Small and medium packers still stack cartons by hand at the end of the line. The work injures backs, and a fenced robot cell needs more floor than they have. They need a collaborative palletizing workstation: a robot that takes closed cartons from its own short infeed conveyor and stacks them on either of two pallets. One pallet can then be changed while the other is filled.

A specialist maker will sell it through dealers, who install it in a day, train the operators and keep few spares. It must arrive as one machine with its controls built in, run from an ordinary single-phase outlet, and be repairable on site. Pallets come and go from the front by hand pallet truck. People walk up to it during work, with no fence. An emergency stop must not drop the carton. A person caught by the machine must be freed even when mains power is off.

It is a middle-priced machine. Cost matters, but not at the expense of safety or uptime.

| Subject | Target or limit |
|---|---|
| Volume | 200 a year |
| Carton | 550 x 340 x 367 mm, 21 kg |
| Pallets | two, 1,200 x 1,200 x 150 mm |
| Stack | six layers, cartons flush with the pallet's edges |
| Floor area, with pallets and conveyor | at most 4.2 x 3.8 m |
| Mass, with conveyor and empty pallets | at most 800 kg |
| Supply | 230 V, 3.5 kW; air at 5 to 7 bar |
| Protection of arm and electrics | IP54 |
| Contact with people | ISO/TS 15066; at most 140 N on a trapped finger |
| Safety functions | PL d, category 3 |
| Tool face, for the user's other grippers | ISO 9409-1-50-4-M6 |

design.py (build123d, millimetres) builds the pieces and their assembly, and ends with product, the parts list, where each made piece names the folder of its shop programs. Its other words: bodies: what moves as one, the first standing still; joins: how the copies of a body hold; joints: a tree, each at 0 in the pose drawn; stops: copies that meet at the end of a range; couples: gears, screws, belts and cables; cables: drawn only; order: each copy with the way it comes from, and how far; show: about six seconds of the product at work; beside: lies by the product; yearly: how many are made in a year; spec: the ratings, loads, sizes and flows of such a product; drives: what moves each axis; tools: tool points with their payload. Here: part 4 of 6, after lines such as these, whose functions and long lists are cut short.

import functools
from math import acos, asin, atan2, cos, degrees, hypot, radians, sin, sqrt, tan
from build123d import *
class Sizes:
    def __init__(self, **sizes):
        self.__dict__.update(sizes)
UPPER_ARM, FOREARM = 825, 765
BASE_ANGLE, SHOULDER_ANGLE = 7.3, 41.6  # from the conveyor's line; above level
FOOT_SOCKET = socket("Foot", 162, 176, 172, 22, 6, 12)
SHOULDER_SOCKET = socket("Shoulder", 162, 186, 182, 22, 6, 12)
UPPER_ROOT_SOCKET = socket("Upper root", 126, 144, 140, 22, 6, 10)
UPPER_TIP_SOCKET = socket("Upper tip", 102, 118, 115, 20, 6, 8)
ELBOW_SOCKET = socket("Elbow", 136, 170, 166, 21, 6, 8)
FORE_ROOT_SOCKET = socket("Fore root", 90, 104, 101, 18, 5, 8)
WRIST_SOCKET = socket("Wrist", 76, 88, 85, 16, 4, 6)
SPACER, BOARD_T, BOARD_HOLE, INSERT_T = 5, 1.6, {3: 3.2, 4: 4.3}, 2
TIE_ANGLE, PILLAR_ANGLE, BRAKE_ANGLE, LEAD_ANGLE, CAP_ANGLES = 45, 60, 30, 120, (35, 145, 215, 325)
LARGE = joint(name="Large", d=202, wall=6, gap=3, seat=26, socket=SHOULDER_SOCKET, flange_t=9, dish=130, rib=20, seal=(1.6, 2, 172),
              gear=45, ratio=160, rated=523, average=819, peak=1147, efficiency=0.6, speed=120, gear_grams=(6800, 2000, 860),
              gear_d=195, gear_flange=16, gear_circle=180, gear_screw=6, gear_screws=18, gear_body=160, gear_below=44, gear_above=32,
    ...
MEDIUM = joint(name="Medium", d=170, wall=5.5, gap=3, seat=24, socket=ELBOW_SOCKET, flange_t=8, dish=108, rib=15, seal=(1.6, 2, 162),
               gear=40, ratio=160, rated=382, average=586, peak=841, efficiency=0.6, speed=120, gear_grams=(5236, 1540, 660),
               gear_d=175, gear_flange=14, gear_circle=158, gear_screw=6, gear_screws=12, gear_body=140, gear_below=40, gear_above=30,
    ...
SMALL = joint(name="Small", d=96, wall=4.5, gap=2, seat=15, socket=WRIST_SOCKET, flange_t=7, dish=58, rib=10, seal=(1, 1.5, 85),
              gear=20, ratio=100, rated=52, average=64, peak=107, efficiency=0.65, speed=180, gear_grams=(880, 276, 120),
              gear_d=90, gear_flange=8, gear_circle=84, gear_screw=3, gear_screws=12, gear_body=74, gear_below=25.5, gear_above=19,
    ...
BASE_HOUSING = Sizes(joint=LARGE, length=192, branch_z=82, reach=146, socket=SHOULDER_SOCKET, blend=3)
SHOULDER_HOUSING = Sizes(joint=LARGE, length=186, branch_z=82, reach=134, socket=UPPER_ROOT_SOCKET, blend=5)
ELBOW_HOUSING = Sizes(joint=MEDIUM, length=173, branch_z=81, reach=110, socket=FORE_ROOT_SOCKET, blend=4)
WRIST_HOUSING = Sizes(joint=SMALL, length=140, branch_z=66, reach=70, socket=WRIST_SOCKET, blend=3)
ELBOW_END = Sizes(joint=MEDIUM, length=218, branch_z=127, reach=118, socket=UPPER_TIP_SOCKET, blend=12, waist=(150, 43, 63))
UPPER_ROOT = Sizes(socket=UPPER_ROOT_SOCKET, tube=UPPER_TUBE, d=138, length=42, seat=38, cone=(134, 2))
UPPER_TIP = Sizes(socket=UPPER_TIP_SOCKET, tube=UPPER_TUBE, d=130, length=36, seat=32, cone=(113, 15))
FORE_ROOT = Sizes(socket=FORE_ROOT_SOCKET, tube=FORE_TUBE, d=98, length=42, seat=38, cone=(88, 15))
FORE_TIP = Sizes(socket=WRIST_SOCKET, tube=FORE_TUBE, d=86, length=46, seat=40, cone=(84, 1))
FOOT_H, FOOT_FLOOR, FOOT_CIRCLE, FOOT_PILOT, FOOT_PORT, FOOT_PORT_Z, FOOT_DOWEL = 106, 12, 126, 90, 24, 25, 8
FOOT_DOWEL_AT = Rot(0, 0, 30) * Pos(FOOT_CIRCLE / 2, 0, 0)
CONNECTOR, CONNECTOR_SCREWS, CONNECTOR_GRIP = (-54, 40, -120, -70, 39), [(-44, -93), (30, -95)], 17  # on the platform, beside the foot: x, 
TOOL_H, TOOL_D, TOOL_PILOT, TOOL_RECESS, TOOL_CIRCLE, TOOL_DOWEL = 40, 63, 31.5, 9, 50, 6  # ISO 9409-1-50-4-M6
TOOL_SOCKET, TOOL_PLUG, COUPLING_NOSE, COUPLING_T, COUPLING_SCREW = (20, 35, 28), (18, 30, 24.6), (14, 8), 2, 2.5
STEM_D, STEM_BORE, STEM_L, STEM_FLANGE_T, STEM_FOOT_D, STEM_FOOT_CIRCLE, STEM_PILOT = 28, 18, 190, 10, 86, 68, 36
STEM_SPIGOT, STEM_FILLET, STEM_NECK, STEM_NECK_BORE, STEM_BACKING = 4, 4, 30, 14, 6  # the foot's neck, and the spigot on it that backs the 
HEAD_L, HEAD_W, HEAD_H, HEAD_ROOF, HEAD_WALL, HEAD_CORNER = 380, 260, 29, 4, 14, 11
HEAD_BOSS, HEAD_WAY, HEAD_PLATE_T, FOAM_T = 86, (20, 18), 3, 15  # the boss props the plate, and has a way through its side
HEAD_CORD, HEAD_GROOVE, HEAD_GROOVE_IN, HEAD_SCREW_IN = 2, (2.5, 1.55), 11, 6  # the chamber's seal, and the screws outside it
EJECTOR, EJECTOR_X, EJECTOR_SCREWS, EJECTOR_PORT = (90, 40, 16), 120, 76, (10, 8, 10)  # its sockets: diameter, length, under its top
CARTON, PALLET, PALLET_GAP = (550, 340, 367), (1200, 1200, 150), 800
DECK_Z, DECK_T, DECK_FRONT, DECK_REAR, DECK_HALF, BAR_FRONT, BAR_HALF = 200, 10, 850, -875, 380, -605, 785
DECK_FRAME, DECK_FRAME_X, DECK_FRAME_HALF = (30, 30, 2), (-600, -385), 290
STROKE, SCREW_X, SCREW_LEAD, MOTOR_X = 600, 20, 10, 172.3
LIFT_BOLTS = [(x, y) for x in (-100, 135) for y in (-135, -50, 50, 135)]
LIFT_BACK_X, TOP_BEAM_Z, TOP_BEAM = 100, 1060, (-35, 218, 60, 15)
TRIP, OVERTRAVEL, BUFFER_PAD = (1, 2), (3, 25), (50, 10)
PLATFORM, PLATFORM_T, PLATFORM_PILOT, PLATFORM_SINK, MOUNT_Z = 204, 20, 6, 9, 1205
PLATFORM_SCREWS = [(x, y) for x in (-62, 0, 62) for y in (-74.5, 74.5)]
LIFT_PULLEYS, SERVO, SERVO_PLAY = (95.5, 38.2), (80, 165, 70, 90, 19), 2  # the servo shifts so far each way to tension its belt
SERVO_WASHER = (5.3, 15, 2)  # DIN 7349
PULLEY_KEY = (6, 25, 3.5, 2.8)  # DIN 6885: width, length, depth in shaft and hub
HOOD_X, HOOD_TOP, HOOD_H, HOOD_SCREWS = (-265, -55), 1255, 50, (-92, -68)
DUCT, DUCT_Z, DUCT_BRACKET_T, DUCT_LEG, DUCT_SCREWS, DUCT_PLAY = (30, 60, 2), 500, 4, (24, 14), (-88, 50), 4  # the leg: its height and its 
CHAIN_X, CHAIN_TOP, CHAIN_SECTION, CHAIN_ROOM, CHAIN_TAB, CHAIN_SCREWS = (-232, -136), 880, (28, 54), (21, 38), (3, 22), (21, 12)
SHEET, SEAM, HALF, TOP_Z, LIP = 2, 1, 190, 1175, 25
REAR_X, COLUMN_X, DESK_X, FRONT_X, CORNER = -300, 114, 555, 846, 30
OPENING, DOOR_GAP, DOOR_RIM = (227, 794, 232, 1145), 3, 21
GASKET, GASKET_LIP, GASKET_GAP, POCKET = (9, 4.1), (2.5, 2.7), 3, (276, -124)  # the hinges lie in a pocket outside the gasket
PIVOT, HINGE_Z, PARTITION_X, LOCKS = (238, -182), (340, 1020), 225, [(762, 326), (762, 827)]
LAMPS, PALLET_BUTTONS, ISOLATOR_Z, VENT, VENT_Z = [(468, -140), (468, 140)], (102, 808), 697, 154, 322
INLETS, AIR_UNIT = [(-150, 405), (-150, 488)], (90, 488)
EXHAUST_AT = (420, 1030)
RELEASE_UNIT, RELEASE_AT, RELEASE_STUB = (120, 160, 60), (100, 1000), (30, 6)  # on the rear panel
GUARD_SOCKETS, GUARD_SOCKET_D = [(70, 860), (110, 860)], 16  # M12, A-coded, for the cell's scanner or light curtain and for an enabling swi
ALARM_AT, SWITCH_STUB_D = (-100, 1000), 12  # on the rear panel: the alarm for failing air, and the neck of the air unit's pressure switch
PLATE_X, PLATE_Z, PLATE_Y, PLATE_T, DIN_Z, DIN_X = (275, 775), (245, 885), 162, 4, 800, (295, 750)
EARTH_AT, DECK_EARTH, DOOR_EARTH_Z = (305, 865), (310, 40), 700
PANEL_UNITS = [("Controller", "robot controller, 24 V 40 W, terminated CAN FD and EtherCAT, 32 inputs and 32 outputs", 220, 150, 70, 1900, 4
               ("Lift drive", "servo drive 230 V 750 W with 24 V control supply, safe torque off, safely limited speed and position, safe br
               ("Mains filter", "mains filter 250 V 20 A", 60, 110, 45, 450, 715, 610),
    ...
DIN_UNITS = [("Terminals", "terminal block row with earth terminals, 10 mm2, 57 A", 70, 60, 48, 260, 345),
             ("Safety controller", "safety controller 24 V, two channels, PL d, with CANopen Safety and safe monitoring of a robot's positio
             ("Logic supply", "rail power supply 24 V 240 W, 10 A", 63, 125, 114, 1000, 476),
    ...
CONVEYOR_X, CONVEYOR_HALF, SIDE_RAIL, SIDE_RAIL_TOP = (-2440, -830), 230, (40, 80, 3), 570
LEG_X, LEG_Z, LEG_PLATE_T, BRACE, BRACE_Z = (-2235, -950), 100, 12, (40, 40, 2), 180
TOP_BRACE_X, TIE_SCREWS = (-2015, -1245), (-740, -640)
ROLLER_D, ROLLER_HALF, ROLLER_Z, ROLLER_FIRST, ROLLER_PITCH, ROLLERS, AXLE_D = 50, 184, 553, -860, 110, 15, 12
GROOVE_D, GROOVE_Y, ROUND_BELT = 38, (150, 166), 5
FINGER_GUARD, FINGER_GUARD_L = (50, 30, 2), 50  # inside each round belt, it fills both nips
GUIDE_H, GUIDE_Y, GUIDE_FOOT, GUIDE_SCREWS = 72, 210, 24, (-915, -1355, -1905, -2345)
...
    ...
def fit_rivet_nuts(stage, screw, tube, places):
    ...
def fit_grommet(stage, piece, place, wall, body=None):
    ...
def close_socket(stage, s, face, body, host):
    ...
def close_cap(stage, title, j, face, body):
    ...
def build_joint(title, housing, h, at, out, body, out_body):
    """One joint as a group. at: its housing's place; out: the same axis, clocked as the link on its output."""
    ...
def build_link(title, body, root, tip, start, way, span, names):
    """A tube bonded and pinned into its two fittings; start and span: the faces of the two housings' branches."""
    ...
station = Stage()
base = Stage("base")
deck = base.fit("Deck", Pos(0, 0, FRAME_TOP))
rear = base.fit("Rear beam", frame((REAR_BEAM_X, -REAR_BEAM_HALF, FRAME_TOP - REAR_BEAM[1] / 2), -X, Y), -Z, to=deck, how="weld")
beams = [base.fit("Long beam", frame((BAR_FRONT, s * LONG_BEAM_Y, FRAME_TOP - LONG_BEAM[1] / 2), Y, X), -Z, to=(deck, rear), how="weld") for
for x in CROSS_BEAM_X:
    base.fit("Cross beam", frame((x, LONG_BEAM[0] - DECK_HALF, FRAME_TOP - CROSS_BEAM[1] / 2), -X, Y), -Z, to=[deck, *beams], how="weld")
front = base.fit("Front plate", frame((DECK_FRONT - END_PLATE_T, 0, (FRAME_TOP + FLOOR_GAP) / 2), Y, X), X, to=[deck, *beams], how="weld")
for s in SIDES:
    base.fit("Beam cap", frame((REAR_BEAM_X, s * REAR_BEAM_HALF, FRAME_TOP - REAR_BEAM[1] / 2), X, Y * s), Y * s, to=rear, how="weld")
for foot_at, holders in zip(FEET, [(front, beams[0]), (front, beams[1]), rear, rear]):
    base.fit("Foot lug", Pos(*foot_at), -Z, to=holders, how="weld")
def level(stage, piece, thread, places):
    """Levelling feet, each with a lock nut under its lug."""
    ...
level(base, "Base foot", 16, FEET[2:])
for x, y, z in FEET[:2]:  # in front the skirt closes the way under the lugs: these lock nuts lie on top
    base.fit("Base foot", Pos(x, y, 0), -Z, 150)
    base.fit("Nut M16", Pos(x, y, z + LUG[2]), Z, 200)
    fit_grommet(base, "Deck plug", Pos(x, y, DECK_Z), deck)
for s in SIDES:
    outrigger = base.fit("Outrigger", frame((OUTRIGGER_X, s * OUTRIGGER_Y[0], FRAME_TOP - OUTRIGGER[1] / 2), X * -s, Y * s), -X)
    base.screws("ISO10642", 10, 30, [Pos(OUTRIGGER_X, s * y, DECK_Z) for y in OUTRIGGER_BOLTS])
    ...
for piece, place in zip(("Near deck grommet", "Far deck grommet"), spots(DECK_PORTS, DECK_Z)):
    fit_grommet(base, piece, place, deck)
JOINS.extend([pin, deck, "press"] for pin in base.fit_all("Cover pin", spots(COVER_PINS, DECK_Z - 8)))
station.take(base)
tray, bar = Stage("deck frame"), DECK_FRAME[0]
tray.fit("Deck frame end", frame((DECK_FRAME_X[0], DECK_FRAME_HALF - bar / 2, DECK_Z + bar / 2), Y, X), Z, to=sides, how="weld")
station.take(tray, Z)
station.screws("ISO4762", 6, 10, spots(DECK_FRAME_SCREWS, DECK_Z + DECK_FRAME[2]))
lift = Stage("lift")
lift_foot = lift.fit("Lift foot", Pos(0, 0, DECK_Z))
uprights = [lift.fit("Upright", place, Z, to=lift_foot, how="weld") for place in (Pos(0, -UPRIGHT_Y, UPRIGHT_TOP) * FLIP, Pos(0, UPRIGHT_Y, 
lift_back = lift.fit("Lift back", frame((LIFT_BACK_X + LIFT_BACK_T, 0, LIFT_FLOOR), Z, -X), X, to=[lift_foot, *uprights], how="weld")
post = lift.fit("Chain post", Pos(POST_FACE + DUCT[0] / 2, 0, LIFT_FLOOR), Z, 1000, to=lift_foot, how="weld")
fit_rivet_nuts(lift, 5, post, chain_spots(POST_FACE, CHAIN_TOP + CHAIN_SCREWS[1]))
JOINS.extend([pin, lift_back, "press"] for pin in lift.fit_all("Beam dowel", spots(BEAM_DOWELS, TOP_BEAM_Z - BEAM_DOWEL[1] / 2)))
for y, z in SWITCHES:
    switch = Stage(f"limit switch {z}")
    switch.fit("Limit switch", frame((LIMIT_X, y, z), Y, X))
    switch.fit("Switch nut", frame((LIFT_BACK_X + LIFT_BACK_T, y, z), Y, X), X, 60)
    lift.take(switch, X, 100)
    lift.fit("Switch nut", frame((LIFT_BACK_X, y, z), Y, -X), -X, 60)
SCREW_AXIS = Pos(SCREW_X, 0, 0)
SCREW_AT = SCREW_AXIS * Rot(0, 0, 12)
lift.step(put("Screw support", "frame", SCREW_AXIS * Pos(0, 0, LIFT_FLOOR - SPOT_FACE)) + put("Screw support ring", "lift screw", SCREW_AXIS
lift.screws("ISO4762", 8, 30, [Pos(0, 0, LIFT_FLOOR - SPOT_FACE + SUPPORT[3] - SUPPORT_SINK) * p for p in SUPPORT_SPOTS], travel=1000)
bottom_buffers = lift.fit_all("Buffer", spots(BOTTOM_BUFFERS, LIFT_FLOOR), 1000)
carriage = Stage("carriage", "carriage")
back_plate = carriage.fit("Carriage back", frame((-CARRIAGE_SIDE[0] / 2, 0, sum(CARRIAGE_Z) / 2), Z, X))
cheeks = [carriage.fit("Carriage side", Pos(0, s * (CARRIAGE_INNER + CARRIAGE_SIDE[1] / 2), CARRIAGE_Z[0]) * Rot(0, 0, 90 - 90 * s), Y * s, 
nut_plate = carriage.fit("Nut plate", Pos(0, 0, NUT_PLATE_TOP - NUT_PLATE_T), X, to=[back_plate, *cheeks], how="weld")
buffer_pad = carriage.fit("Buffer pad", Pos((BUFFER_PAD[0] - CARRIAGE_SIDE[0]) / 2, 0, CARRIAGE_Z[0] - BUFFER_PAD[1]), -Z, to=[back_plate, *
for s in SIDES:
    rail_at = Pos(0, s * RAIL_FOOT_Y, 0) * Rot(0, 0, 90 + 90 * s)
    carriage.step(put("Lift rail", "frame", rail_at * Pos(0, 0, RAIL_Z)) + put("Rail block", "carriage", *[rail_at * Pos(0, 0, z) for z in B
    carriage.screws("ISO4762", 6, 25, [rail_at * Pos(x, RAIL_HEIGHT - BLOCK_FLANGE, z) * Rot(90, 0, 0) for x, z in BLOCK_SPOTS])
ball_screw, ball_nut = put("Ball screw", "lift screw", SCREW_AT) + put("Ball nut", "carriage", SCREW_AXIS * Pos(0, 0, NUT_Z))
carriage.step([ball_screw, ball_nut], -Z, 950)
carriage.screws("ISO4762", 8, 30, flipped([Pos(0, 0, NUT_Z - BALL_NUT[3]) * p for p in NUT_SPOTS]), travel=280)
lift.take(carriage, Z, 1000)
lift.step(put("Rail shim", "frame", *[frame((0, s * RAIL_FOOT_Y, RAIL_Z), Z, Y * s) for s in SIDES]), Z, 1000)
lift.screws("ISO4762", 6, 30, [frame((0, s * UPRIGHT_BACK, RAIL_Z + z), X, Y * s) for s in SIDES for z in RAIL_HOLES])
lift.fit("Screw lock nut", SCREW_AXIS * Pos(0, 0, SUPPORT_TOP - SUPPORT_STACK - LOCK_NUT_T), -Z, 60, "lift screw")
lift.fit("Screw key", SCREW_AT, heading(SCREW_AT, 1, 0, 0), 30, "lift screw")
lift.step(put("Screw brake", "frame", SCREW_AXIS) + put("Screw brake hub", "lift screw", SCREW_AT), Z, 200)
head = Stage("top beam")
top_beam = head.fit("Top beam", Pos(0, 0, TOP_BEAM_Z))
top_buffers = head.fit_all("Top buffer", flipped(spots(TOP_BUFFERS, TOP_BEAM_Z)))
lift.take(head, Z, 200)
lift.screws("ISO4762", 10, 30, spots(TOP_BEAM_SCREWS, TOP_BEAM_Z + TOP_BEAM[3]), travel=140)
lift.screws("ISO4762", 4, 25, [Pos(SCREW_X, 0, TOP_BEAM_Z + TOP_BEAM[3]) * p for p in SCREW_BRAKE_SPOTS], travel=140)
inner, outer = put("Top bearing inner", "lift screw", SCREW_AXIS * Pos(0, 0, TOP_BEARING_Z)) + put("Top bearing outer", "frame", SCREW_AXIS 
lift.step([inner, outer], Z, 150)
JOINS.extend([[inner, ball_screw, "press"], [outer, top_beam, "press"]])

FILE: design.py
def fit_pulley(stage, piece, place, length, body, keyed=False):
    """Its set screw bears on the key, or on the shaft's flat."""
    if keyed:
        stage.fit("Pulley key", place, heading(place, 1, 0, 0), 220, body)
    pulley, seat = stage.fit(piece, place, heading(place), 150, body), KEY_FLOOR + PULLEY_KEY[0] if keyed else AXLE_D / 2 - KEY_FLAT
    stage.screws("ISO4026", 4, length, [place * Pos(seat + length, 0, 4.5) * Rot(0, 90, 0)], body, 220)
    return pulley


big = fit_pulley(lift, "Screw pulley", SCREW_AT * Pos(0, 0, LIFT_PULLEY_Z), 8, "lift screw", True)
SERVO_AT = Pos(MOTOR_X, 0, TOP_BEAM_Z)
servo = put("Lift servo", "frame", SERVO_AT) + put("Lift servo shaft", "lift motor", SERVO_AT)
lift.step(servo, path=[Z * -60, X * 200])
lift.fit_all("Servo washer", [Pos(0, 0, TOP_BEAM_Z + TOP_BEAM[3]) * p for p in SERVO_SPOTS], 140)
lift.screws("ISO4762", 5, 25, [Pos(0, 0, TOP_BEAM_Z + TOP_BEAM[3] + SERVO_WASHER[2]) * p for p in SERVO_SPOTS], travel=140)
small = fit_pulley(lift, "Servo pulley", Pos(MOTOR_X, 0, LIFT_PULLEY_Z), 5, "lift motor", True)
lift_belt = lift.fit("Lift belt", Pos(SCREW_X, 0, LIFT_PULLEY_Z + PULLEY_HUB + 1), in_place="wound")
station.take(lift, Z, 200)
station.screws("ISO4762", 10, 30, spots(LIFT_BOLTS[:4], LIFT_FLOOR), travel=1000)
station.step(put("Cap screw M10x30", "frame", *spots(LIFT_BOLTS[4:], LIFT_FLOOR)), path=[Z * 40, X * 300])

# The platform closes on the top cover, so at work the lift stays above the slow zone, with a gap of 127 or more. The zone switch and the drive's safely limited position,
# each on its own, select a safely limited 10 mm/s downward in that zone. The mat then stops the lift within 1, which adds 75 N on a finger; ISO/TS 15066 allows 140.
# The controller works from 0 to STROKE. If the screw's speed and the servo's differ, the belt has failed, and the drive closes the screw's brake.
LIFT_ENDS = [-OVERTRAVEL[0], STROKE + OVERTRAVEL[1]]
JOINTS.append({"name": "lift", "type": "slide", "on": "frame", "moves": "carriage", "at": [0, 0, MOUNT_Z], "axis": [0, 0, 1], "range": LIFT_ENDS})
hinge("lift screw", "frame", "lift screw", SCREW_AXIS * Pos(0, 0, SUPPORT_TOP))
hinge("lift motor", "frame", "lift motor", SERVO_AT)
COUPLES.append({"follows": "lift screw", "drive": "lift", "ratio": -360 / SCREW_LEAD, "between": [ball_screw, ball_nut], "unit": True})
COUPLES.append({"follows": "lift motor", "drive": "lift screw", "between": [small, big], "belt": lift_belt})

DRIVES.append({"joint": "lift", "by": servo, "rated": 3000, "peak": 9000, "speed": 200, "brake": True})
STOPS.append({"joint": "lift", "at": LIFT_ENDS[0], "between": [buffer_pad, bottom_buffers[0]]})
STOPS.append({"joint": "lift", "at": LIFT_ENDS[1], "between": [nut_plate, top_buffers[0]]})

# ---------------------------------------------------------------- cabinet
cabinet = Stage("cabinet")
blind = cabinet.fit("Blind side", frame((0, HALF, 0), X, -Y))
FAN_AT, EXHAUST = FRONT.location * Pos(0, VENT_Z, 0), frame((EXHAUST_AT[0], HALF, EXHAUST_AT[1]), X, Y)
VENT_NUTS = flipped(spots(grid(VENT - 14, VENT - 14), -SHEET))
fit_clinch_nuts(cabinet, blind, [EXHAUST * p for p in VENT_NUTS])
cabinet.fit("Mounting plate", frame((0, PLATE_Y, 0), -X, Y), -Y, to=blind, how="weld")
partition = cabinet.fit("Partition", frame((PARTITION_X - SHEET, 0, 0), Y, X), -Y, to=blind, how="weld")
fit_clinch_nuts(cabinet, partition, [frame((PARTITION_X - SHEET, y, z), Y, -X) for y, z in HATCH_SCREWS])
pocket = cabinet.fit("Hinge pocket", frame((0, POCKET[1] + SHEET, 0), X, -Y), -Y, to=partition, how="weld")
near = Stage("door side")
door_side = near.fit("Door side", frame((0, -HALF, 0), -X, Y))
GASKET_AT = frame((0, SHEET + GASKET_GAP - HALF, 0), X, -Y)
spacer = near.fit("Door spacer", GASKET_AT, Y, to=door_side, how="weld")
door_stop = near.fit("Door stop", GASKET_AT * Pos(0, 0, -SHEET), Y, to=spacer, how="weld")
cabinet.take(near, -Y)
JOINS.extend([[door_side, partition, "weld"], [door_stop, pocket, "weld"]])
face = Stage("cabinet front")
front = face.fit("Cabinet front", frame((FRONT_X, 0, 0), -Y, -X))
fit_clinch_nuts(face, front, [FAN_AT * p for p in VENT_NUTS])
cabinet.take(face, X)
JOINS.extend([front, side, "weld"] for side in (blind, door_side))
cabinet.fit("Desk", DESK_PLACE, Z, to=(blind, door_side), how="weld")  # sealant closes the cabinet's other seams, and its foot on the deck; not drawn
cabinet.fit("Door gasket", GASKET_AT, -Y, 60, to=door_stop, how="glue")
cabinet.fit("Hatch", frame((PARTITION_X, 0, 0), Y, X), path=[X * 90, Z * -1000])
cabinet.screws("ISO7380", 4, 8, [frame((PARTITION_X + SHEET, y, z), Y, X) for y, z in HATCH_SCREWS])


def fit_control(piece, place, behind, nut="Panel nut", body="frame", stage=cabinet):
    """Through the panel from outside, with a nut from inside."""
    name = stage.fit(piece, place, heading(place), 150, body)
    stage.fit(nut, place * Pos(0, 0, -SHEET) * FLIP, body=body, path=[heading(place) * -(behind + 4), Z * -1050])
    return name


for place, piece, behind in zip(CONTROL_SPOTS, ["USB port", "Push button", "Push button", "Push button", "Emergency stop"], (30, 36, 36, 36, 50)):
    fit_control(piece, place, behind)
for place in spots(LAMPS, TOP_Z):
    cabinet.step(put("Lamp base", "frame", place) + put("Lamp dome", "frame", place), Z, 150)
    cabinet.fit("Panel nut", place * Pos(0, 0, -SHEET) * FLIP, -Z, 1050)
for y, z in FRONT_HOLES[:2]:
    fit_control("Push button", FRONT.location * Pos(y, z, 0), 36)
ISOLATOR_AT = FRONT.location * Pos(0, ISOLATOR_Z, 0)
cabinet.step(put("Isolator", "frame", ISOLATOR_AT) + put("Isolator knob", "frame", ISOLATOR_AT), X, 150)
cabinet.fit("Panel nut", ISOLATOR_AT * Pos(0, 0, -SHEET) * FLIP, path=[X * -70, Z * -600])
cabinet.fit("Screen", SCREEN_SPOT, heading(SCREEN_SPOT), 150)
for x, _ in SCREEN_CLAMPS:
    place = SCREEN_SPOT * Pos(x, 0, 0) * Rot(0, 0, 0 if x > 0 else 180)
    cabinet.fit("Screen clamp", place, path=[heading(place) * -60, Z * -900])
    cabinet.screws("ISO4762", 4, 10, [place * Pos(0, 0, -48) * FLIP])


def fit_earth(stage, place, travel=60):
    stage.fit("Earth lug", place, heading(place), travel)
    stage.fit("Earth screw", place * Pos(0, 0, 1.5), heading(place), travel)


def on_plate(x, z):
    return frame((x, PLATE_Y, z), X, -Y)


for name, _, width, height, _, _, x, z in PANEL_UNITS:
    cabinet.fit(name, on_plate(x, z), -Y, 450)
    cabinet.screws("ISO4762", 4, 8, [on_plate(x, z) * p for p in spots(unit_screws(width, height), 2)], travel=450)
din_rail = cabinet.fit("Mounting rail", on_plate(0, DIN_Z), -Y, 450)
cabinet.screws("ISO7380", 4, 6, [on_plate(x, z) * Pos(0, 0, 1) for x, z in DIN_SCREWS], travel=450)
fit_earth(cabinet, on_plate(*EARTH_AT), 450)
for piece, (y, z) in zip(("Low port grommet", "High port grommet"), PARTITION_PORTS):
    fit_grommet(cabinet, piece, frame((PARTITION_X, y, z), Y, X), partition)
for name, *_, x in DIN_UNITS:
    cabinet.fit(name, on_plate(x, DIN_Z), -Y, 450, to=din_rail, how="snap")

door = Stage("door", "door")
leaf = door.fit("Door", frame((0, SHEET - HALF, 0), X, -Y))
fit_clinch_nuts(door, door.fit("Door frame", DOOR_FRAME_AT, Y, to=leaf, how="weld"), [DOOR_EARTH * Pos(0, 0, -SHEET) * FLIP])
fit_earth(door, DOOR_EARTH)
for z in HINGE_Z:
    halves = put("Hinge door leaf", "door", Pos(*PIVOT, z)) + put("Hinge frame leaf", "frame", Pos(*PIVOT, z))
    door.step(halves, Y)
    JOINS.append([halves[0], leaf, "weld"])
cabinet.take(door, path=[X * 2.5, Y * -200])
cabinet.screws("ISO4762", 5, 10, [frame((PARTITION_X - SHEET, y, z), Y, -X) for y, z in HINGE_SCREWS], travel=150)
DOOR_SWING = round(2 * degrees(atan2(PIVOT[0] - OPENING[0], PIVOT[1] + HALF)), 1)
for k, (x, z) in enumerate(LOCKS):
    place, lock = NEAR_SIDE.location * Pos(x, z, 0), f"lock {k + 1}"
    cabinet.step(put("Lock body", "door", place) + put("Lock barrel", lock, place), -Y, 60)
    cabinet.fit("Panel nut", place * Pos(0, 0, -SHEET) * FLIP, body="door", path=[Y * 60, Z * -800])
    cabinet.fit("Lock cam", place, body=lock, path=[Y * 60, Z * -800])
    cabinet.screws("ISO7380", 5, 8, [place * Pos(0, 0, CAM_Z) * FLIP], lock)
    hinge(lock, "door", lock, place, range=[0, 90], holds_by=[f"Lock cam-{k + 1}", door_stop])
hinge("door", "frame", "door", Pos(*PIVOT, HINGE_Z[0]) * FLIP, range=[0, DOOR_SWING], after={"lock 1": 90, "lock 2": 90}, holds_by="hand")
fit_earth(station, Pos(*DECK_EARTH, DECK_Z))
station.take(cabinet, Z, 1100)
for x, y in CABINET_SCREWS:
    station.fit("Cap screw M6x10", Pos(x, y, DECK_Z + SHEET), path=[Z * 15, Y * -y, Z * (VENT_Z - DECK_Z - 15), X * (FRONT_X + 60 - x)])
for piece, place in (("Filter fan", FAN_AT), ("Exhaust filter", EXHAUST)):
    station.fit(piece, place, heading(place), 100)
    station.screws("ISO4762", 4, 8, [place * p for p in spots(grid(VENT - 14, VENT - 14), 2)])

# ---------------------------------------------------------------- pedestal covers, platform and foot
station.step(put("Drag chain end", "frame", Pos(CHAIN_X[1], 0, CHAIN_TOP)) + put("Drag chain end", "carriage", Pos(CHAIN_X[0], 0, DUCT_Z) * Rot(0, 0, 180)), -X, 800)
station.screws("ISO7380", 5, 16, chain_spots(POST_FACE - CHAIN_TAB[0], CHAIN_TOP + CHAIN_SCREWS[1]))
duct, DUCT_TOP_SCREWS = Stage("duct", "carriage"), MOUNT_Z + DUCT_LEG[1]
duct_tube = duct.fit("Cable duct", Pos(CHAIN_X[0], 0, DUCT_Z))
fit_rivet_nuts(duct, 5, duct_tube, chain_spots(DUCT_BACK, DUCT_Z + CHAIN_SCREWS[1]) + chain_spots(DUCT_FRONT, DUCT_TOP_SCREWS, X))
duct.fit("Duct seal", Pos(CHAIN_X[0], 0, DUCT_Z + DUCT_L), Z, 30, to=duct_tube, how="press")
station.take(duct, Z, 700)
station.screws("ISO7380", 5, 16, chain_spots(DUCT_BACK - CHAIN_TAB[0], DUCT_Z + CHAIN_SCREWS[1]), "carriage")
REAR, UNDER_LIP = frame((REAR_X, 0, 0), Y, X), TOP_Z - 2 * SHEET
panel = Stage("rear panel")
fit_clinch_nuts(panel, panel.fit("Rear panel", REAR * Pos(0, DECK_Z, 0)), flipped(spots(PANEL_SCREWS, UNDER_LIP)), X)
for piece, (y, z) in zip(("Mains inlet", "Air inlet"), INLETS):
    panel.fit(piece, REAR * Pos(y, z, 0) * FLIP, -X, 60)
    panel.fit("Inlet nut", REAR * Pos(y, z, SHEET), X, 60)
panel.fit("Air unit", REAR * Pos(*AIR_UNIT, 0) * Rot(0, 180, 0), -X, 100)
panel.screws("ISO7380", 5, 10, [REAR * Pos(y, z, SHEET) for y, z in AIR_SPOTS])
panel.fit("Release unit", REAR * Pos(*RELEASE_AT, 0) * Rot(0, 180, 0), -X, 100)
panel.screws("ISO7380", 5, 10, [REAR * Pos(*RELEASE_AT, SHEET) * p for p in spots(RELEASE_SCREWS)])
for y, z in GUARD_SOCKETS:
    panel.fit("Guard socket", REAR * Pos(y, z, 0) * FLIP, -X, 60)
    panel.fit("Socket nut", REAR * Pos(y, z, SHEET), X, 60)
panel.fit("Air alarm", REAR * Pos(*ALARM_AT, 0) * FLIP, -X, 60)
panel.fit("Panel nut", REAR * Pos(*ALARM_AT, SHEET), X, 60)
station.take(panel, path=[Z * 45, X * -700])
station.screws("ISO4762", 6, 10, spots(PANEL_SCREWS, DECK_Z + SHEET))
# Each side cover stands on two pins: with its two top screws out, it tilts from under the top cover and lifts off.
# The top screws have serrated heads, which earth the covers to the lift; drawn plain
for piece, span in (("Column cover", COLUMN_COVER), ("Rear cover", REAR_COVER)):
    for s in SIDES:
        panel = Stage(f"{piece.lower()} {s + 2}")
        sheet = panel.fit(piece, frame((sum(span) / 2, s * HALF, DECK_Z), X * s, Y * -s))
        fit_clinch_nuts(panel, sheet, flipped(spots([(x, y) for x, y in COVER_PINS if span[0] < x < span[1] and y * s > 0], UNDER_LIP)), Y * -s)
        station.take(panel, path=[Z * 6, Y * s * 400])
top_cover = station.fit("Top cover", Pos(0, 0, TOP_Z - SHEET), Z, 100)
station.fit("Safety mat", Pos(0, 0, TOP_Z), Z, 100, to=top_cover, how="glue")
station.screws("ISO7380", 4, 8, spots(ROOF_SCREWS, TOP_Z))
platform = station.fit("Platform", Pos(0, 0, CARRIAGE_Z[1]), Z, 100, "carriage")
station.screws("ISO4762", 8, 25, spots(PLATFORM_SCREWS, MOUNT_Z - PLATFORM_SINK), "carriage")
station.fit("Duct bracket", Pos(0, 0, MOUNT_Z), Z, 100, "carriage")
station.screws("ISO4762", 5, 12, spots(DUCT_BRACKET_SCREWS, MOUNT_Z + DUCT_BRACKET_T), "carriage")
station.screws("ISO7380", 5, 16, chain_spots(DUCT_FRONT + DUCT_BRACKET_T, DUCT_TOP_SCREWS, X), "carriage")
station.fit("Foot dowel", FOOT_DOWEL_AT * Pos(0, 0, MOUNT_Z - 10), Z, 60, "carriage", platform, "press")
foot = station.fit("Foot", Pos(0, 0, MOUNT_Z), Z, 100, "carriage")
station.screws("ISO4762", 10, 30, foot_spots(MOUNT_Z + FOOT_FLOOR), "carriage", 140)
station.fit("Base connector", Pos(0, 0, MOUNT_Z), -Y, 60, "carriage")
station.screws("ISO4762", 4, 25, spots(CONNECTOR_SCREWS, MOUNT_Z + CONNECTOR_GRIP), "carriage")
station.fit("Hood", Pos(0, 0, HOOD_TOP) * FLIP, -X, 250, "carriage")
station.screws("ISO7380", 4, 8, [p * Pos(0, 0, SHEET) for p in hood_spots(HOOD_SCREW_Z)], "carriage")

# ---------------------------------------------------------------- arm, from the base outward
FRAMES = {}


def add_joint(title, housing, h, centre, cap_way, branch_way, out_x, body, out_body):
    origin = centre - cap_way * h.branch_z
    at, out = frame(origin, branch_way, cap_way), frame(origin, out_x, cap_way)
    group = build_joint(title, housing, h, at, out, body, out_body)
    FRAMES[title] = Sizes(at=at, h=h, body=body, housing=f"{housing}-{len(PLACES[housing])}", mouth=out * Pos(0, 0, -h.joint.gap), branch=at * branch_face(h).location)
    return group, FRAMES[title]


group, j1 = add_joint("base", "Base housing", BASE_HOUSING, UP * SHOULDER_Z, UP, SIDE, X, "shoulder", "carriage")
station.take(group, UP, 100)
close_socket(station, FOOT_SOCKET, j1.mouth, "carriage", foot)
group, j2 = add_joint("shoulder", "Shoulder housing", SHOULDER_HOUSING, SHOULDER, SIDE, UPPER_WAY, UP, "upper arm", "shoulder")
station.take(group, SIDE, 100)
close_socket(station, SHOULDER_SOCKET, j2.mouth, "shoulder", j1.housing)
station.take(build_link("upper arm tube", "upper arm", UPPER_ROOT, UPPER_TIP, j2.branch.position, UPPER_WAY, UPPER_ARM - SHOULDER_HOUSING.reach - ELBOW_END.reach,
                        ("Upper root fitting", "Upper tube", "Upper tip fitting")), UPPER_WAY, 100)
close_socket(station, UPPER_ROOT_SOCKET, j2.branch, "upper arm", j2.housing)
ELBOW_END_AT = frame(ELBOW - SIDE * ELBOW_END.branch_z, -UPPER_WAY, SIDE)
elbow_end = station.fit("Elbow end", ELBOW_END_AT, UPPER_WAY, 100, "upper arm")
close_socket(station, UPPER_TIP_SOCKET, ELBOW_END_AT * branch_face(ELBOW_END).location, "upper arm", elbow_end)
group, j3 = add_joint("elbow", "Elbow housing", ELBOW_HOUSING, ELBOW_FAR, -SIDE, FORE_WAY, -UPPER_WAY, "forearm", "upper arm")
station.take(group, -SIDE, 100)
close_socket(station, ELBOW_SOCKET, j3.mouth, "upper arm", elbow_end)
station.take(build_link("forearm tube", "forearm", FORE_ROOT, FORE_TIP, j3.branch.position, FORE_WAY, FOREARM - ELBOW_HOUSING.reach - WRIST_HOUSING.reach,
                        ("Fore root fitting", "Fore tube", "Fore tip fitting")), FORE_WAY, 100)
close_socket(station, FORE_ROOT_SOCKET, j3.branch, "forearm", j3.housing)
group, j4 = add_joint("wrist 1", "Wrist housing", WRIST_HOUSING, WRIST_1, -SIDE, -FORE_WAY, -OUT, "forearm", "wrist")
station.take(group, FORE_WAY, 60)
close_socket(station, WRIST_SOCKET, j4.branch, "forearm", j4.housing)
group, j5 = add_joint("wrist 2", "Wrist housing", WRIST_HOUSING, WRIST_2, -OUT, -SIDE, UP, "wrist", "knuckle")
station.take(group, SIDE, 60)
close_socket(station, WRIST_SOCKET, j5.branch, "wrist", j5.housing)
group, j6 = add_joint("wrist 3", "Wrist housing", WRIST_HOUSING, WRIST_3, UP, -OUT, X, "knuckle", "hand")
station.take(group, OUT, 60)
close_socket(station, WRIST_SOCKET, j6.branch, "knuckle", j6.housing)
TOOL_AT = j6.mouth * Pos(0, 0, -TOOL_H)
outlet = Stage("tool flange", "hand")
tool = outlet.fit("Tool flange", TOOL_AT)
outlet.fit("Tool socket", TOOL_AT, Z, 60)
outlet.screws("ISO4762", COUPLING_SCREW, 6, [TOOL_AT * p for p in coupling_spots(TOOL_SOCKET, TOOL_FLOOR + COUPLING_T)])
station.take(outlet, -Z, 60)  # the arm's hose and lead are plugged into the socket first, and drawn back from under the cap
close_socket(station, WRIST_SOCKET, j6.mouth, "hand", tool)
station.fit("Tool dowel", TOOL_AT * Pos(TOOL_CIRCLE / 2, 0, -6), -Z, 40, "hand", tool, "press")
# The caps go on last, when the hose is drawn through and the leads are plugged in.
for title, f in FRAMES.items():
    close_cap(station, title, f.h.joint, f.at * Pos(0, 0, f.h.length), f.body)
close_cap(station, "elbow end", MEDIUM, ELBOW_END_AT * Pos(0, 0, ELBOW_END.length), "upper arm")


def about(zero, reach):
    """A range of so many degrees each way, from the joint's angle as drawn."""
    return [round(-reach - zero, 1), round(reach - zero, 1)]


CLEAR_OF_GUIDES = {"lift": STROKE}  # the carton is raised before it is swung or turned
hinge("base", "carriage", "shoulder", j1.at, range=about(-BASE_ANGLE, 180), after=CLEAR_OF_GUIDES)
hinge("shoulder", "shoulder", "upper arm", j2.at, range=about(90 - SHOULDER_ANGLE, 180))
hinge("elbow", "upper arm", "forearm", j3.at * FLIP, range=about(SHOULDER_ANGLE - FOREARM_ANGLE, 160))
hinge("wrist 1", "forearm", "wrist", j4.at * FLIP, range=about(FOREARM_ANGLE, 180))
hinge("wrist 2", "wrist", "knuckle", j5.at, range=about(0, 180))
hinge("wrist 3", "knuckle", "hand", j6.at, range=about(BASE_ANGLE, 360), after=CLEAR_OF_GUIDES)

# ---------------------------------------------------------------- gripper: finished on the bench; it goes on and comes off by four screws
HEAD_AT = TOOL_AT * Pos(0, 0, -STEM_L - HEAD_H)
stem = Stage("stem", "hand")
stem_foot = stem.fit("Stem foot", HEAD_AT * Pos(0, 0, HEAD_H))
stem.fit("Stem head", TOOL_AT * Pos(0, 0, -STEM_FLANGE_T), Z, 40, to=stem_foot, how="weld")
stem.fit("Tool plug", TOOL_AT, Z, 40)  # with its hose and lead, which hang out of the foot
stem.screws("ISO4762", COUPLING_SCREW, 6, [TOOL_AT * p for p in coupling_spots(TOOL_PLUG, STEM_SPIGOT + COUPLING_T)])
stem.fit("Stem seal", HEAD_AT * Pos(0, 0, HEAD_H - 4), -Z, 40, to=stem_foot, how="press")
stem.fit("Stem O-ring", HEAD_AT * Pos(0, 0, HEAD_H - 0.4 * HEAD_CORD), -Z, 40)
gripper = Stage("gripper", "hand")
gripper.fit("Head body", HEAD_AT)
gripper.take(stem, Z, 40)
gripper.screws("ISO10642", 6, 20, [HEAD_AT * p for p in stem_spots(HEAD_H + STEM_FLANGE_T)])
gripper.fit("Ejector", HEAD_AT * Pos(EJECTOR_X, 0, HEAD_H - HEAD_ROOF), -Z, 60)  # hose and lead are laid in the boss's open way, and plugged in, before the plate closes it
gripper.screws("ISO10642", 4, 12, [HEAD_AT * p for p in spots(EJECTOR_SPOTS, HEAD_H)])
gripper.fit("Head seal", HEAD_AT * Pos(0, 0, HEAD_GROOVE[1] - HEAD_CORD / 2), -Z, 40)
head_plate = gripper.fit("Head plate", HEAD_AT * Pos(0, 0, -HEAD_PLATE_T), -Z, 40)
gripper.screws("ISO10642", 3, 8, [HEAD_AT * p for p in flipped(spots(HEAD_SCREWS, -HEAD_PLATE_T))])
foam = gripper.fit("Head foam", HEAD_AT * Pos(0, 0, -HEAD_PLATE_T - FOAM_T), -Z, 40, to=head_plate, how="glue")
station.take(gripper, -Z, 40)
station.screws("ISO10642", 6, 20, [TOOL_AT * p for p in flipped(tool_spots(-STEM_FLANGE_T))], "hand")

# ---------------------------------------------------------------- conveyor
conveyor, RAIL_Y = Stage("conveyor"), CONVEYOR_HALF - SIDE_RAIL[0] / 2
LEG_TOP = SIDE_RAIL_TOP - SIDE_RAIL[1]
rails, legs = {}, {}
for s, piece in ((-1, "Near side rail"), (1, "Far side rail")):
    side = Stage(piece.lower())
    rails[s] = side.fit(piece, frame((CONVEYOR_X[0], s * RAIL_Y, RAIL_MID), Y, X))
    for x, way in zip(CONVEYOR_X, (-X, X)):
        side.fit("Rail cap", frame((x, s * RAIL_Y, RAIL_MID), Y, way), way, to=rails[s], how="weld")
    for x in LEG_X:
        legs[x, s] = side.fit("Leg", Pos(x, s * RAIL_Y, LEG_Z), -Z, to=rails[s], how="weld")
        side.fit("Leg plate", Pos(x, s * RAIL_Y, LEG_Z - LEG_PLATE_T), -Z, to=legs[x, s], how="weld")
    side.fit("Long brace", frame((LEG_X[0] + SIDE_RAIL[1] / 2, s * RAIL_Y, BRACE_Z), Y, X), -Z, to=[legs[x, s] for x in LEG_X], how="weld")
    if s < 0:
        side.fit("Motor plate", frame((0, MOTOR_PLATE[3] - CONVEYOR_HALF, 0), X, -Y), -Z, to=rails[s], how="weld")
        conveyor.take(side)
        crosses = [(conveyor.fit("Cross brace", frame((x, -INNER, BRACE_Z), -X, Y), Y, to=legs[x, s], how="weld"), x) for x in LEG_X]
        ties = [conveyor.fit("Cross brace", frame((x, -INNER, LEG_TOP + BRACE[1] / 2 - 3), -X, Y), Y, to=rails[s], how="weld") for x in TOP_BRACE_X]
    else:
        nips = [frame((x - ROLLER_PITCH / 2, INNER - FINGER_GUARD_L, ROLLER_Z), X, Y) for x in ROLLER_X[:-1]]
        guards = put("Finger guard", "frame", *nips)
        side.step(guards, -Y, 100)
        JOINS.extend([name, rails[s], "weld"] for name in guards)
        conveyor.take(side, Y)
        JOINS.extend([cross, legs[x, s], "weld"] for cross, x in crosses)
        JOINS.extend([tie, rails[s], "weld"] for tie in ties)
conveyor.fit("Tie bar", frame((TIE_X[0], 0, DECK_Z + bar / 2), Y, X), -X, 1800, to=[cross for cross, _ in crosses], how="weld")
level(conveyor, "Conveyor foot", 12, [(x, s * RAIL_Y, LEG_Z - LEG_PLATE_T) for x in LEG_X for s in SIDES])
shells = []
for k, x in enumerate(ROLLER_X):
    place, body = frame((x, 0, ROLLER_Z), X, Y), f"roller {k + 1}"
    hinge(body, "frame", body, place)
    if x == ROLLER_X[-1]:
        shells.append(conveyor.fit("Drive roller", place, Z, 100, body))
        continue
    shell, axle = put("Roller", body, place) + put("Roller axle", "frame", place)
    conveyor.step([shell, axle], Z, 100)
    JOINS.extend([axle, rail, "rests"] for rail in rails.values())
    shells.append(shell)
for k in range(ROLLERS - 2, -1, -1):
    belt = conveyor.fit("Round belt", frame((ROLLER_X[k + 1], GROOVE_Y[k % 2] - ROUND_BELT / 2, ROLLER_Z), X, Y), in_place="wound")
    COUPLES.append({"follows": f"roller {k + 1}", "drive": f"roller {k + 2}", "between": [shells[k], shells[k + 1]], "belt": belt})
DRIVE_ROLLER = f"roller {ROLLERS}"

for s, piece in ((-1, "Near guide"), (1, "Far guide")):
    place = frame((ROLLER_X[-1], s * CONVEYOR_HALF, ROLLER_Z), X, Y * s)
    fit_rivet_nuts(conveyor, 6, rails[s], [place * p for p in ring(FLANGE_BEARING_HOLES / 2, 2)])
    unit = put("Flange bearing", "frame", place) + put("Flange bearing ring", DRIVE_ROLLER, place * Pos(0, 0, 0.5))
    conveyor.step(unit, Y * s, 100)
    JOINS.append([unit[1], shells[-1], "press"])  # the unit's two grub screws lock it on the shaft
    conveyor.screws("ISO4762", 6, 20, [place * p for p in ring(FLANGE_BEARING_HOLES / 2, 2, 6)])
    holes = [Pos(x, s * (GUIDE_Y - GUIDE_HOLE), SIDE_RAIL_TOP) for x in GUIDE_SCREWS]
    fit_rivet_nuts(conveyor, 5, rails[s], holes)
    conveyor.fit(piece, frame((0, s * GUIDE_Y, SIDE_RAIL_TOP), X * s, Y * -s), Z, 100)
    conveyor.screws("ISO7380", 5, 16, [p * Pos(0, 0, SHEET) for p in holes[2:]], travel=100)
conveyor.fit_all("Nest spacer", spots(NEST_SCREWS, SIDE_RAIL_TOP + SHEET), 100)
conveyor.fit("Carton nest", Pos(0, 0, NEST_Z), Z, 100)
conveyor.screws("ISO7380", 5, 30, spots(NEST_SCREWS, NEST_Z + NEST_T), travel=100)
EYE_AT = frame((EYE_X, GUIDE_Y, EYE_Z), X, Y)
conveyor.fit("Photo eye", EYE_AT, Y, 60)
conveyor.screws("ISO10642", 3, 8, [EYE_AT * p for p in flipped(spots(EYE_HOLES, -SHEET))])
GEARMOTOR_FACE = frame((GEARMOTOR_AT[0], MOTOR_PLATE[3] - CONVEYOR_HALF, GEARMOTOR_AT[1]), X, -Y)
gearmotor = put("Gearmotor", "frame", GEARMOTOR_FACE) + put("Gearmotor shaft", "conveyor motor", GEARMOTOR_FACE)
conveyor.step(gearmotor, Y, 500)
conveyor.screws("ISO4762", 6, 16, [frame((x, -CONVEYOR_HALF, z), X, -Y) for x, z in GEARMOTOR_SPOTS])
wheels = [Vector(ROLLER_X[-1], CONVEYOR_PULLEY_Y, ROLLER_Z), Vector(GEARMOTOR_AT[0], CONVEYOR_PULLEY_Y, GEARMOTOR_AT[1])]
pulleys = [fit_pulley(conveyor, "Conveyor pulley", frame(at, X, -Y), 8, body) for at, body in zip(wheels, (DRIVE_ROLLER, "conveyor motor"))]
CONVEYOR_SPAN = (wheels[1] - wheels[0]).length
belt = conveyor.fit("Conveyor belt", frame(wheels[0] - Y * (PULLEY_HUB + 1), wheels[1] - wheels[0], -Y), in_place="wound")
hinge("conveyor", "frame", "conveyor motor", GEARMOTOR_FACE * FLIP)
COUPLES.append({"follows": DRIVE_ROLLER, "drive": "conveyor", "between": pulleys, "belt": belt})
DRIVES.append({"joint": "conveyor", "by": gearmotor, "rated": 7, "peak": 11, "speed": 720})
guard = Stage("guard")
tray = guard.fit("Guard", frame((0, -CONVEYOR_HALF - GUARD_DEPTH, 0), -X, Y))
for x, z in GUARD_POSTS:
    guard.fit("Guard post", frame((x, SHEET - CONVEYOR_HALF - GUARD_DEPTH, z), X, Y), Y, 150, to=tray, how="weld")
conveyor.take(guard, -Y, 150)
conveyor.screws("ISO4762", 6, 16, [frame((x, MOTOR_PLATE[3] - CONVEYOR_HALF, z), X, Y) for x, z in GUARD_POSTS])
station.take(conveyor, -X, 600)
station.screws("ISO4762", 6, 10, spots([(x, 0) for x in TIE_SCREWS], DECK_Z + DECK_FRAME[2]))

# ---------------------------------------------------------------- what it works on
CARTON_AT = Pos(WRIST_3.X, WRIST_3.Y, CARTON_Z)
station.fit("Carton", CARTON_AT, -X, 1800, "hand")
pallets = [station.fit("Pallet", Pos(0, s * (PALLET_GAP + PALLET[1]) / 2, 0), X, 1600) for s in SIDES]
ORDER += station.steps


# ================================================================ cables and hoses
RED, BLUE, BROWN, GREY, DARK, EARTH, AIR = "#c0281e", "#2050b0", "#6b4226", "#c4c6c4", "#202020", "#7fb52a", "#58a8e0"
HOSE, THIN = 6, 2


def cable(d, colour, *corners):
    """corners: (body, point). Each is rounded to three diameters."""
    points = [Vector(p) for _, p in corners]
    ways = [(b - a).normalized() for a, b in zip(points, points[1:])]
    radius, run = 3.02 * d, [(corners[0][0], points[0], ways[0])]
    for (body, _), p, a, b in zip(corners[1:], points[1:], ways, ways[1:]):
        half = radians(a.get_angle(b)) / 2
        if half < 0.03:
            run.append((body, p, (a + b).normalized()))
            continue
        middle = [(body, p + (b - a).normalized() * radius * (1 / cos(half) - 1), (a + b).normalized())] if half > 0.3 else []
        run += [(body, p - a * radius * tan(half), a), *middle, (body, p + b * radius * tan(half), b)]
    run.append((corners[-1][0], points[-1], ways[-1]))
    run = [stop for k, stop in enumerate(run) if k in (0, len(run) - 1) or min((stop[1] - run[n][1]).length for n in (k - 1, -1)) > 0.5]
    CABLES.append({"d": d, "finish": f"{colour} plastic", "through": [[body, numbers(p), numbers(way)] for body, p, way in run]})


def on(body, *points, place=Pos(0, 0, 0)):
    return [(body, point(place, *p)) for p in points]


# ---------------------------------------------------------------- in the arm: each line's colour, and its lane in a cable tube
# The hose is one length from the base connector to the tool socket. Each lead ends in the plug of its socket, and ties hold the runs in cabinet and pedestal; not drawn
TRUNK = {"plus": (RED, 0.6, -4.6), "minus": (DARK, 3.9, -2.6), "bus": (GREY, 2.5, 3.5), "air": (AIR, -3.2, 0)}


def lane(j, line):
    spread = 0.25 + 0.75 * j.power / SMALL.power
    return TRUNK[line][1] * spread, TRUNK[line][2] * spread


def thickness(j, line):
    return {"bus": j.bus, "air": HOSE}.get(line, j.power)


def pin(j, socket, aside, height):
    return point(board_plugs(j)[socket], 0, aside, j.board_z + BOARD_T + height)


def trunk_end(f, side, line):
    """Where a line begins under the cap: in its socket, or, for the hose, close under the ceiling."""
    j = f.h.joint
    if line == "air":
        return Vector((lane(j, line)[0] + j.trunk_flat + 4) / 2, 0, f.h.length + j.cap_h - j.cap_floor - 3.5)
    if line == "bus":
        return pin(j, f"{side} bus", 0, 0.9 + j.bus / 2)
    return pin(j, f"{side} power", j.power_pitch / 2 * (1 if line == "plus" else -1), j.power / 2 + 1.8)


def by_tube(f, line):
    """From under the cap into the cable tube; the line twists from here to the tube's mouth."""
    j, start = f.h.joint, trunk_end(f, "tube", line)
    return on(f.body, start, (*lane(j, line), start.Z + {"air": 0, "bus": 4.5}.get(line, 2.5)), (*lane(j, line), j.brake_z + 10), place=f.at)


def by_branch(f, line):
    """From under the cap down beside the motor, and out through the branch."""
    j, start = f.h.joint, trunk_end(f, "branch", line)
    x, wide, (up, aside) = j.trunk_flat + 4 if line == "air" else j.trunk_x, j.casing_d / 2 + 3.7, lane(j, line)
    return on(f.body, start, (x, start.Y, start.Z), (x, start.Y, j.bracket_z - 2), (wide, start.Y, j.brake_z + 7), (wide, -aside, f.h.branch_z + up),
              (f.h.reach, -aside, f.h.branch_z + up), place=f.at)


def to_elbow(line):
    up, aside = lane(LARGE, line)
    across = heading(j2.at, 0, 1, 0)
    corner, mouth = ELBOW + (SIDE + UPPER_WAY) * up * 0.75 - across * aside * 0.75, point(j3.at, 0, 0, MEDIUM.flange_floor) + (UPPER_WAY * up - across * aside) * 0.75
    return by_branch(j2, line) + [("upper arm", corner), ("upper arm", mouth)] + by_tube(j3, line)[::-1]


def arm_runs(line):
    """From board to board: the size of joint that is fed, and the way."""
    return [(LARGE, up_the_foot(line)),
            (LARGE, by_branch(j1, line) + by_tube(j2, line)[::-1]),
            (MEDIUM, to_elbow(line)),
            (SMALL, by_branch(j3, line) + by_branch(j4, line)[::-1]),
            (SMALL, by_tube(j4, line) + by_branch(j5, line)[::-1]),
            (SMALL, by_tube(j5, line) + by_branch(j6, line)[::-1])]


def round_the_loop(across):
    middle, radius = sum(CHAIN_X) / 2, (CHAIN_X[1] - CHAIN_X[0]) / 2 / cos(radians(22.5))
    return on("frame", *[(middle + radius * cos(radians(22.5 + a)), across, CHAIN_LOOP - radius * sin(radians(22.5 + a))) for a in range(0, 180, 45)])


def up_the_lift(line):
    """From the far side of the lift through the drag chain and the duct, and under the hood to the base connector."""
    k = list(TRUNK).index(line)
    across, (aside, z) = DUCT_WAYS[k][0], connector_pin(line)
    fixed = on("frame", (CHAIN_X[1] - 8 * k, 165, LOOP_TOP + 8 * k), (CHAIN_X[1], across, LOOP_TOP + 8 * k))
    return fixed + round_the_loop(across) + on("carriage", (CHAIN_X[0], across, DUCT_Z), (CHAIN_X[0], across, TOP_Z - 20), (CHAIN_X[0], across, HOOD_TOP - SHEET - 3), (-120, aside - 90, z), (CONNECTOR[0], aside - 90, z))


def connector_pin(line):
    k = list(TRUNK).index(line)
    return 4 if k > 1 else -4, MOUNT_Z + FOOT_PORT_Z + (4 if k % 2 else -4)


def up_the_foot(line):
    """From the base connector to the first board."""
    (aside, z), (x, y) = connector_pin(line), lane(LARGE, line)
    return on("carriage", (aside, -CONNECTOR_NECK, z), (aside, -55, z), (x, y, z), (x, y, j1.at.position.Z)) + by_tube(j1, line)[::-1]


def to_tool_socket(line):
    return by_tube(j6, line) + on("hand", (*lane(SMALL, line), SOCKET_BACK), place=Pos(TOOL_AT.position) * Rot(0, 0, j6.at.orientation.Z))


def down_the_stem(x, y):
    """The gripper's own hose or lead, from its plug to the ejector."""
    z, port = HEAD_H - HEAD_ROOF - EJECTOR_PORT[2], EJECTOR_X - EJECTOR[0] / 2 - EJECTOR_PORT[1]
    return on("hand", (x, 0, HEAD_H + STEM_L + PLUG_BACK), (x, 0, HEAD_H + 10), (x, 0, z - 8), (HEAD_BOSS / 2, y / 2, z - 2), (port - 8, y, z), (port, y, z), place=HEAD_AT)


LOOP_TOP, CHAIN_BAND = CHAIN_TOP + 50, (CHAIN_SECTION[1] - CHAIN_ROOM[1]) / 2
for s in SIDES:
    y = s * (CHAIN_ROOM[1] + CHAIN_BAND) / 2
    cable(CHAIN_BAND, DARK, *on("frame", (CHAIN_X[1], y, CHAIN_TOP - CHAIN_TAB[1])), *round_the_loop(y), *on("carriage", (CHAIN_X[0], y, DUCT_Z - CHAIN_TAB[1])))
for line in ("plus", "minus", "bus"):
    for j, run in arm_runs(line):
        cable(thickness(j, line), TRUNK[line][0], *run)
cable(SMALL.bus, GREY, *to_tool_socket("bus"))  # CAN and 24 V for the ejector
for (x, d, y), colour in zip(STEM_WAYS, (AIR, GREY)):
    cable(d, colour, *down_the_stem(x, y))
for f in FRAMES.values():
    j, rim = f.h.joint, f.at * Rot(0, 0, LEAD_ANGLE)
    outside, local = j.lead_circle / 2, Rot(0, 0, -LEAD_ANGLE)
    for k, colour in ((-1, BROWN), (0, DARK), (1, GREY)):
        end, y, past_brake = point(local, *pin(j, "motor", k * j.phase_pitch, j.lead / 2 + 2.2)), k * 1.02 * j.lead, max(j.lead_r, j.brake_d / 2 + j.lead)
        cable(j.lead, colour, *on(f.body, (j.lead_r, y, j.stack_end + j.winding), (past_brake, y, j.brake_z), (outside + j.lead, end.Y, j.bracket_z - 6), (outside + j.lead, end.Y, end.Z), end, place=rim))
    for socket, colour in (("brake", BLUE), ("encoder", GREY)):
        end = point(local, *pin(j, socket, 0, 2.6))
        way = Vector(j.lead_flat + 1.6, end.Y).normalized()
        lane_at = way * max(hypot(j.lead_flat + 1.6, end.Y), outside + 1.5)
        if socket == "brake":
            low, start = UP * (j.brake_z + j.brake_t / 2), [way * j.brake_d / 2 + UP * (j.brake_z + j.brake_t / 2)]
        else:
            low = UP * (j.bracket_z - 9)
            start = [way * (j.ring_d / 2 + 12) + UP * (j.bracket_z - 2.4), way * (j.ring_d / 2 + 12) + low]
        cable(THIN, colour, *on(f.body, *start, lane_at + low, lane_at + UP * (end.Z + 1.5), end, place=rim))

# ---------------------------------------------------------------- in the cabinet
GEAR = {}
for name, _, width, height, depth, _, x, *z in PANEL_UNITS + DIN_UNITS:
    GEAR[name if name not in GEAR else f"{name} {sum(n.startswith(name) for n in GEAR) + 1}"] = Sizes(x=x, z=z[0] if z else DIN_Z, width=width, height=height, depth=depth)
ABOVE_RAIL, UNDER_RAIL, UNDER_ROW = 884, 714, 504  # the wires run level at these heights


def terminal(name, end, along=0, out=25):
    """On a unit's top (1) or bottom (-1), so far out from the mounting plate."""
    unit = GEAR[name]
    return Vector(unit.x + along, PLATE_Y - out, unit.z + end * unit.height / 2)


def socket_on(name, along, up):
    unit = GEAR[name]
    return Vector(unit.x + along, PLATE_Y - unit.depth, unit.z + up)


def between(a, b, level, via=None, last=None):
    """Upright out of a, level across, upright into b; via: where it changes to a last level."""
    steps = [(via, a.Y, level), (via, b.Y, last)] if via else []
    return [a, (a.X, a.Y, level), *steps, (b.X, b.Y, last or level), b]


def wire(d, colour, *points):
    cable(d, colour, *on("frame", *points))


def pair(d, colours, points):
    for k, colour in enumerate(colours):
        wire(d, colour, *[Vector(p) - Y * k * (d + 1) for p in points])


MAINS, LOW_VOLTS = (BROWN, BLUE), (RED, DARK)
(PORT_Y, LOW_PORT), (_, HIGH_PORT) = PARTITION_PORTS
feed, isolator = terminal("Terminals", 1, -20), point(ISOLATOR_AT, 0, 0, -60)
(y, z), (air_y, air_z) = INLETS
wire(10, GREY, (REAR_X - 80, y, z), (-240, y, z), (-170, -165, z), (170, -165, z), (170, PORT_Y + 10, z + 60), (170, PORT_Y + 10, HIGH_PORT + 10), (250, PORT_Y + 10, HIGH_PORT + 10),
     (feed.X, feed.Y, HIGH_PORT + 10), feed)
start, end = terminal("Terminals", 1, 20, 15), terminal("Breaker", 1, 0, 35)
pair(3.4, MAINS, [start, (start.X, start.Y, ABOVE_RAIL), (758, start.Y, ABOVE_RAIL), (758, start.Y, isolator.Z - 5), (758, 2, isolator.Z - 5), isolator + Vector(0, 2, -5)])
pair(3.4, MAINS, [isolator + Vector(0, 2, 5), (748, 2, isolator.Z + 5), (748, end.Y, isolator.Z + 5), (748, end.Y, ABOVE_RAIL - 15), (end.X, end.Y, ABOVE_RAIL - 15), end])
pair(3.4, MAINS, [terminal("Breaker", -1), terminal("Mains filter", 1, -5)])

pair(3.4, MAINS, between(terminal("Mains filter", -1, -10), terminal("Contactor", -1, 8), UNDER_ROW + 20, 650, UNDER_RAIL))
pair(2.8, MAINS, between(terminal("Contactor", -1, -10, 45), terminal("Logic supply", -1, 15, 45), UNDER_RAIL + 8))
pair(3.4, MAINS, between(terminal("Contactor", 1, 8, 45), terminal("Contactor 2", 1, -8, 45), ABOVE_RAIL - 25))
pair(3.4, MAINS, between(terminal("Contactor 2", -1, 8, 45), terminal("Drive supply", 1, 110, 45), UNDER_RAIL + 16, 640, UNDER_ROW))
pair(2.8, MAINS, [terminal("Contactor 2", -1, -10, 55), terminal("Lift drive", 1, 5, 55)])
pair(2.8, MAINS, between(terminal("Contactor 2", -1, 16, 56), terminal("Inverter", -1, -22, 56), UNDER_RAIL + 14))
start = terminal("Terminals", 1, 0, 20)
wire(3.4, EARTH, start, (start.X, start.Y, EARTH_AT[1]), (EARTH_AT[0] + 18, PLATE_Y - 4, EARTH_AT[1]), (EARTH_AT[0] + 5, PLATE_Y - 2.4, EARTH_AT[1]))
wire(3.4, EARTH, *between(terminal("Terminals", -1, -25, 15), terminal("Drive supply", 1, -125, 15), UNDER_RAIL + 25, 272, UNDER_ROW))
wire(3.4, EARTH, *between(terminal("Terminals", -1, -10, 15), terminal("Lift drive", 1, -15, 15), UNDER_RAIL))
wire(3.4, EARTH, *between(terminal("Terminals", -1, 5, 10), terminal("Mains filter", 1, 15, 10), UNDER_RAIL + 8))
wire(2.8, EARTH, *between(terminal("Terminals", -1, 18, 18), terminal("Logic supply", -1, 0, 18), UNDER_RAIL + 16))
wire(2.8, EARTH, *between(terminal("Terminals", -1, 28, 10), terminal("Inverter", -1, 0, 10), UNDER_RAIL + 16))
start, (x, y) = terminal("Terminals", -1, -30, 28), DECK_EARTH
wire(4.5, EARTH, start, (start.X, start.Y, 735), (x - 30, y, 735), (x - 30, y, DECK_Z + 3), (x - 5, y, DECK_Z + 3))
start = terminal("Terminals", -1, -18, 28)  # to the door, with a loop for its swing
cable(3.4, EARTH, *on("frame", start, (start.X, start.Y, 748), (298, 0, 748), (298, -70, 748), (310, -90, 590)),
      *on("door", (14, -100, 3), (0, -40, 2.4), (0, -5, 2.4), place=DOOR_EARTH))


def from_front(start, end, y):
    return [start, (start.X, y, start.Z), (end.X, y, end.Z), end]


wire(6, RED, *from_front(socket_on("Drive supply", 115, -65), socket_on("Arm breaker", 0, 0), 70))
wire(6, RED, terminal("Arm breaker", 1), terminal("Arm contactor", -1))
wire(4.5, RED, *between(terminal("Arm contactor", 1, 10, 18), terminal("Brake chopper", 1, -10, 18), UNDER_ROW - 6))
wire(4.5, DARK, *between(terminal("Drive supply", 1, 130, 18), terminal("Brake chopper", 1, 10, 18), UNDER_ROW + 4))
pair(2.8, (BROWN, BROWN), between(terminal("Lift drive", -1, 15, 32), terminal("Lift resistor", 1, 0, 20), UNDER_ROW + 10))
pair(2.4, LOW_VOLTS, between(terminal("Logic supply", -1, 25, 66), terminal("Lift drive", 1, -22, 66), UNDER_RAIL + 8))  # its logic, and both of the lift's brakes
wire(4, GREY, terminal("Safety controller", -1, -14, 55), terminal("Controller", 1, -2, 55))  # CAN, on to the arm in the bus lead
wire(4, GREY, *from_front(socket_on("Safety controller", 16, -15), socket_on("Arm contactor", 0, 20), -18))
pair(2.4, LOW_VOLTS, between(terminal("Logic supply", 1, -15, 60), terminal("Safety controller", 1, 10, 60), ABOVE_RAIL - 8))
pair(2.4, LOW_VOLTS, [terminal("Logic supply", -1, -15, 45), terminal("Controller", 1, 61, 45)])
for k, name in enumerate(("Contactor", "Contactor 2")):  # coil and mirror contact
    wire(4, GREY, *between(terminal("Safety controller", 1, -12 + 10 * k, 30 + 6 * k), terminal(name, 1, -15, 30 + 6 * k), ABOVE_RAIL + 6))
wire(4, GREY, *between(terminal("Controller", 1, 95, 62), terminal("Inverter", -1, 12, 62), UNDER_RAIL - 8))
wire(4, GREY, terminal("Safety controller", -1, 0, 45), terminal("Controller", 1, 12, 45))
wire(4, GREY, *between(terminal("Safety controller", -1, 10, 74), terminal("Lift drive", 1, -15, 74), UNDER_RAIL))  # safe torque off
wire(5, GREY, *between(terminal("Controller", -1, 90, 55), terminal("Lift drive", -1, 0, 55), UNDER_ROW))  # EtherCAT


def to_control(d, start, k, place, behind, aside=0):
    """From a socket in a unit's front, over the lift's drive, into the back of a part in the panels."""
    end, lead_in, y = point(place, aside, 0, -behind), point(place, aside, 0, -behind - 35), -10 - 7 * k
    wire(d, GREY, start, (start.X, y, start.Z), (start.X, y, 860), (lead_in.X - 50, y, 860), lead_in, end)


controls = [(SCREEN_SPOT, 45), (CONTROL_SPOTS[0], 30), *[(p, 36) for p in CONTROL_SPOTS[1:4]], *[(p, 18) for p in spots(LAMPS, TOP_Z)],
            *[(FRONT.location * Pos(y, z, 0), 36) for y, z in FRONT_HOLES[:2]]]
for k, (place, behind) in enumerate(controls):
    to_control(6 if place is SCREEN_SPOT else 4, socket_on("Controller", -95 + 10 * k, 55), k, place, behind)
for k in SIDES:  # the stop's two channels
    to_control(3, socket_on("Safety controller", 8 * k, 0), 10 + k, CONTROL_SPOTS[4], 50, 4 * k)
start, end = socket_on("Controller", 95, -55), point(FAN_AT, 0, 60.3, -45)
wire(4, GREY, start, (start.X, 0, start.Z), (start.X, 0, end.Z), end)

# ---------------------------------------------------------------- out through the partition
for d, colour, along, out, y, z in ((8, DARK, 10, 130, PORT_Y - 8, HIGH_PORT - 8), (6, GREY, -10, 145, PORT_Y - 8, HIGH_PORT + 8)):  # servo with brake; its encoder
    start = terminal("Lift drive", 1, along, out)
    wire(d, colour, start, (start.X, start.Y, z), (330, y, z), (MOTOR_X + along, y, z), (MOTOR_X + along, SERVO[0] / 2, z))


def to_pedestal(start, k):
    """From a unit's rear side through the low port, to the far side of the lift."""
    y, z = PORT_Y + LOW_WAYS[k - 1][0], LOW_PORT + LOW_WAYS[k - 1][1]
    first = [start, (258, start.Y, start.Z), (258, y, z)] if abs(start.Z - z) > 60 else [start, (258, y, z)]
    return first + [(195, y, z), (160, 165, 330 + 10 * k)]
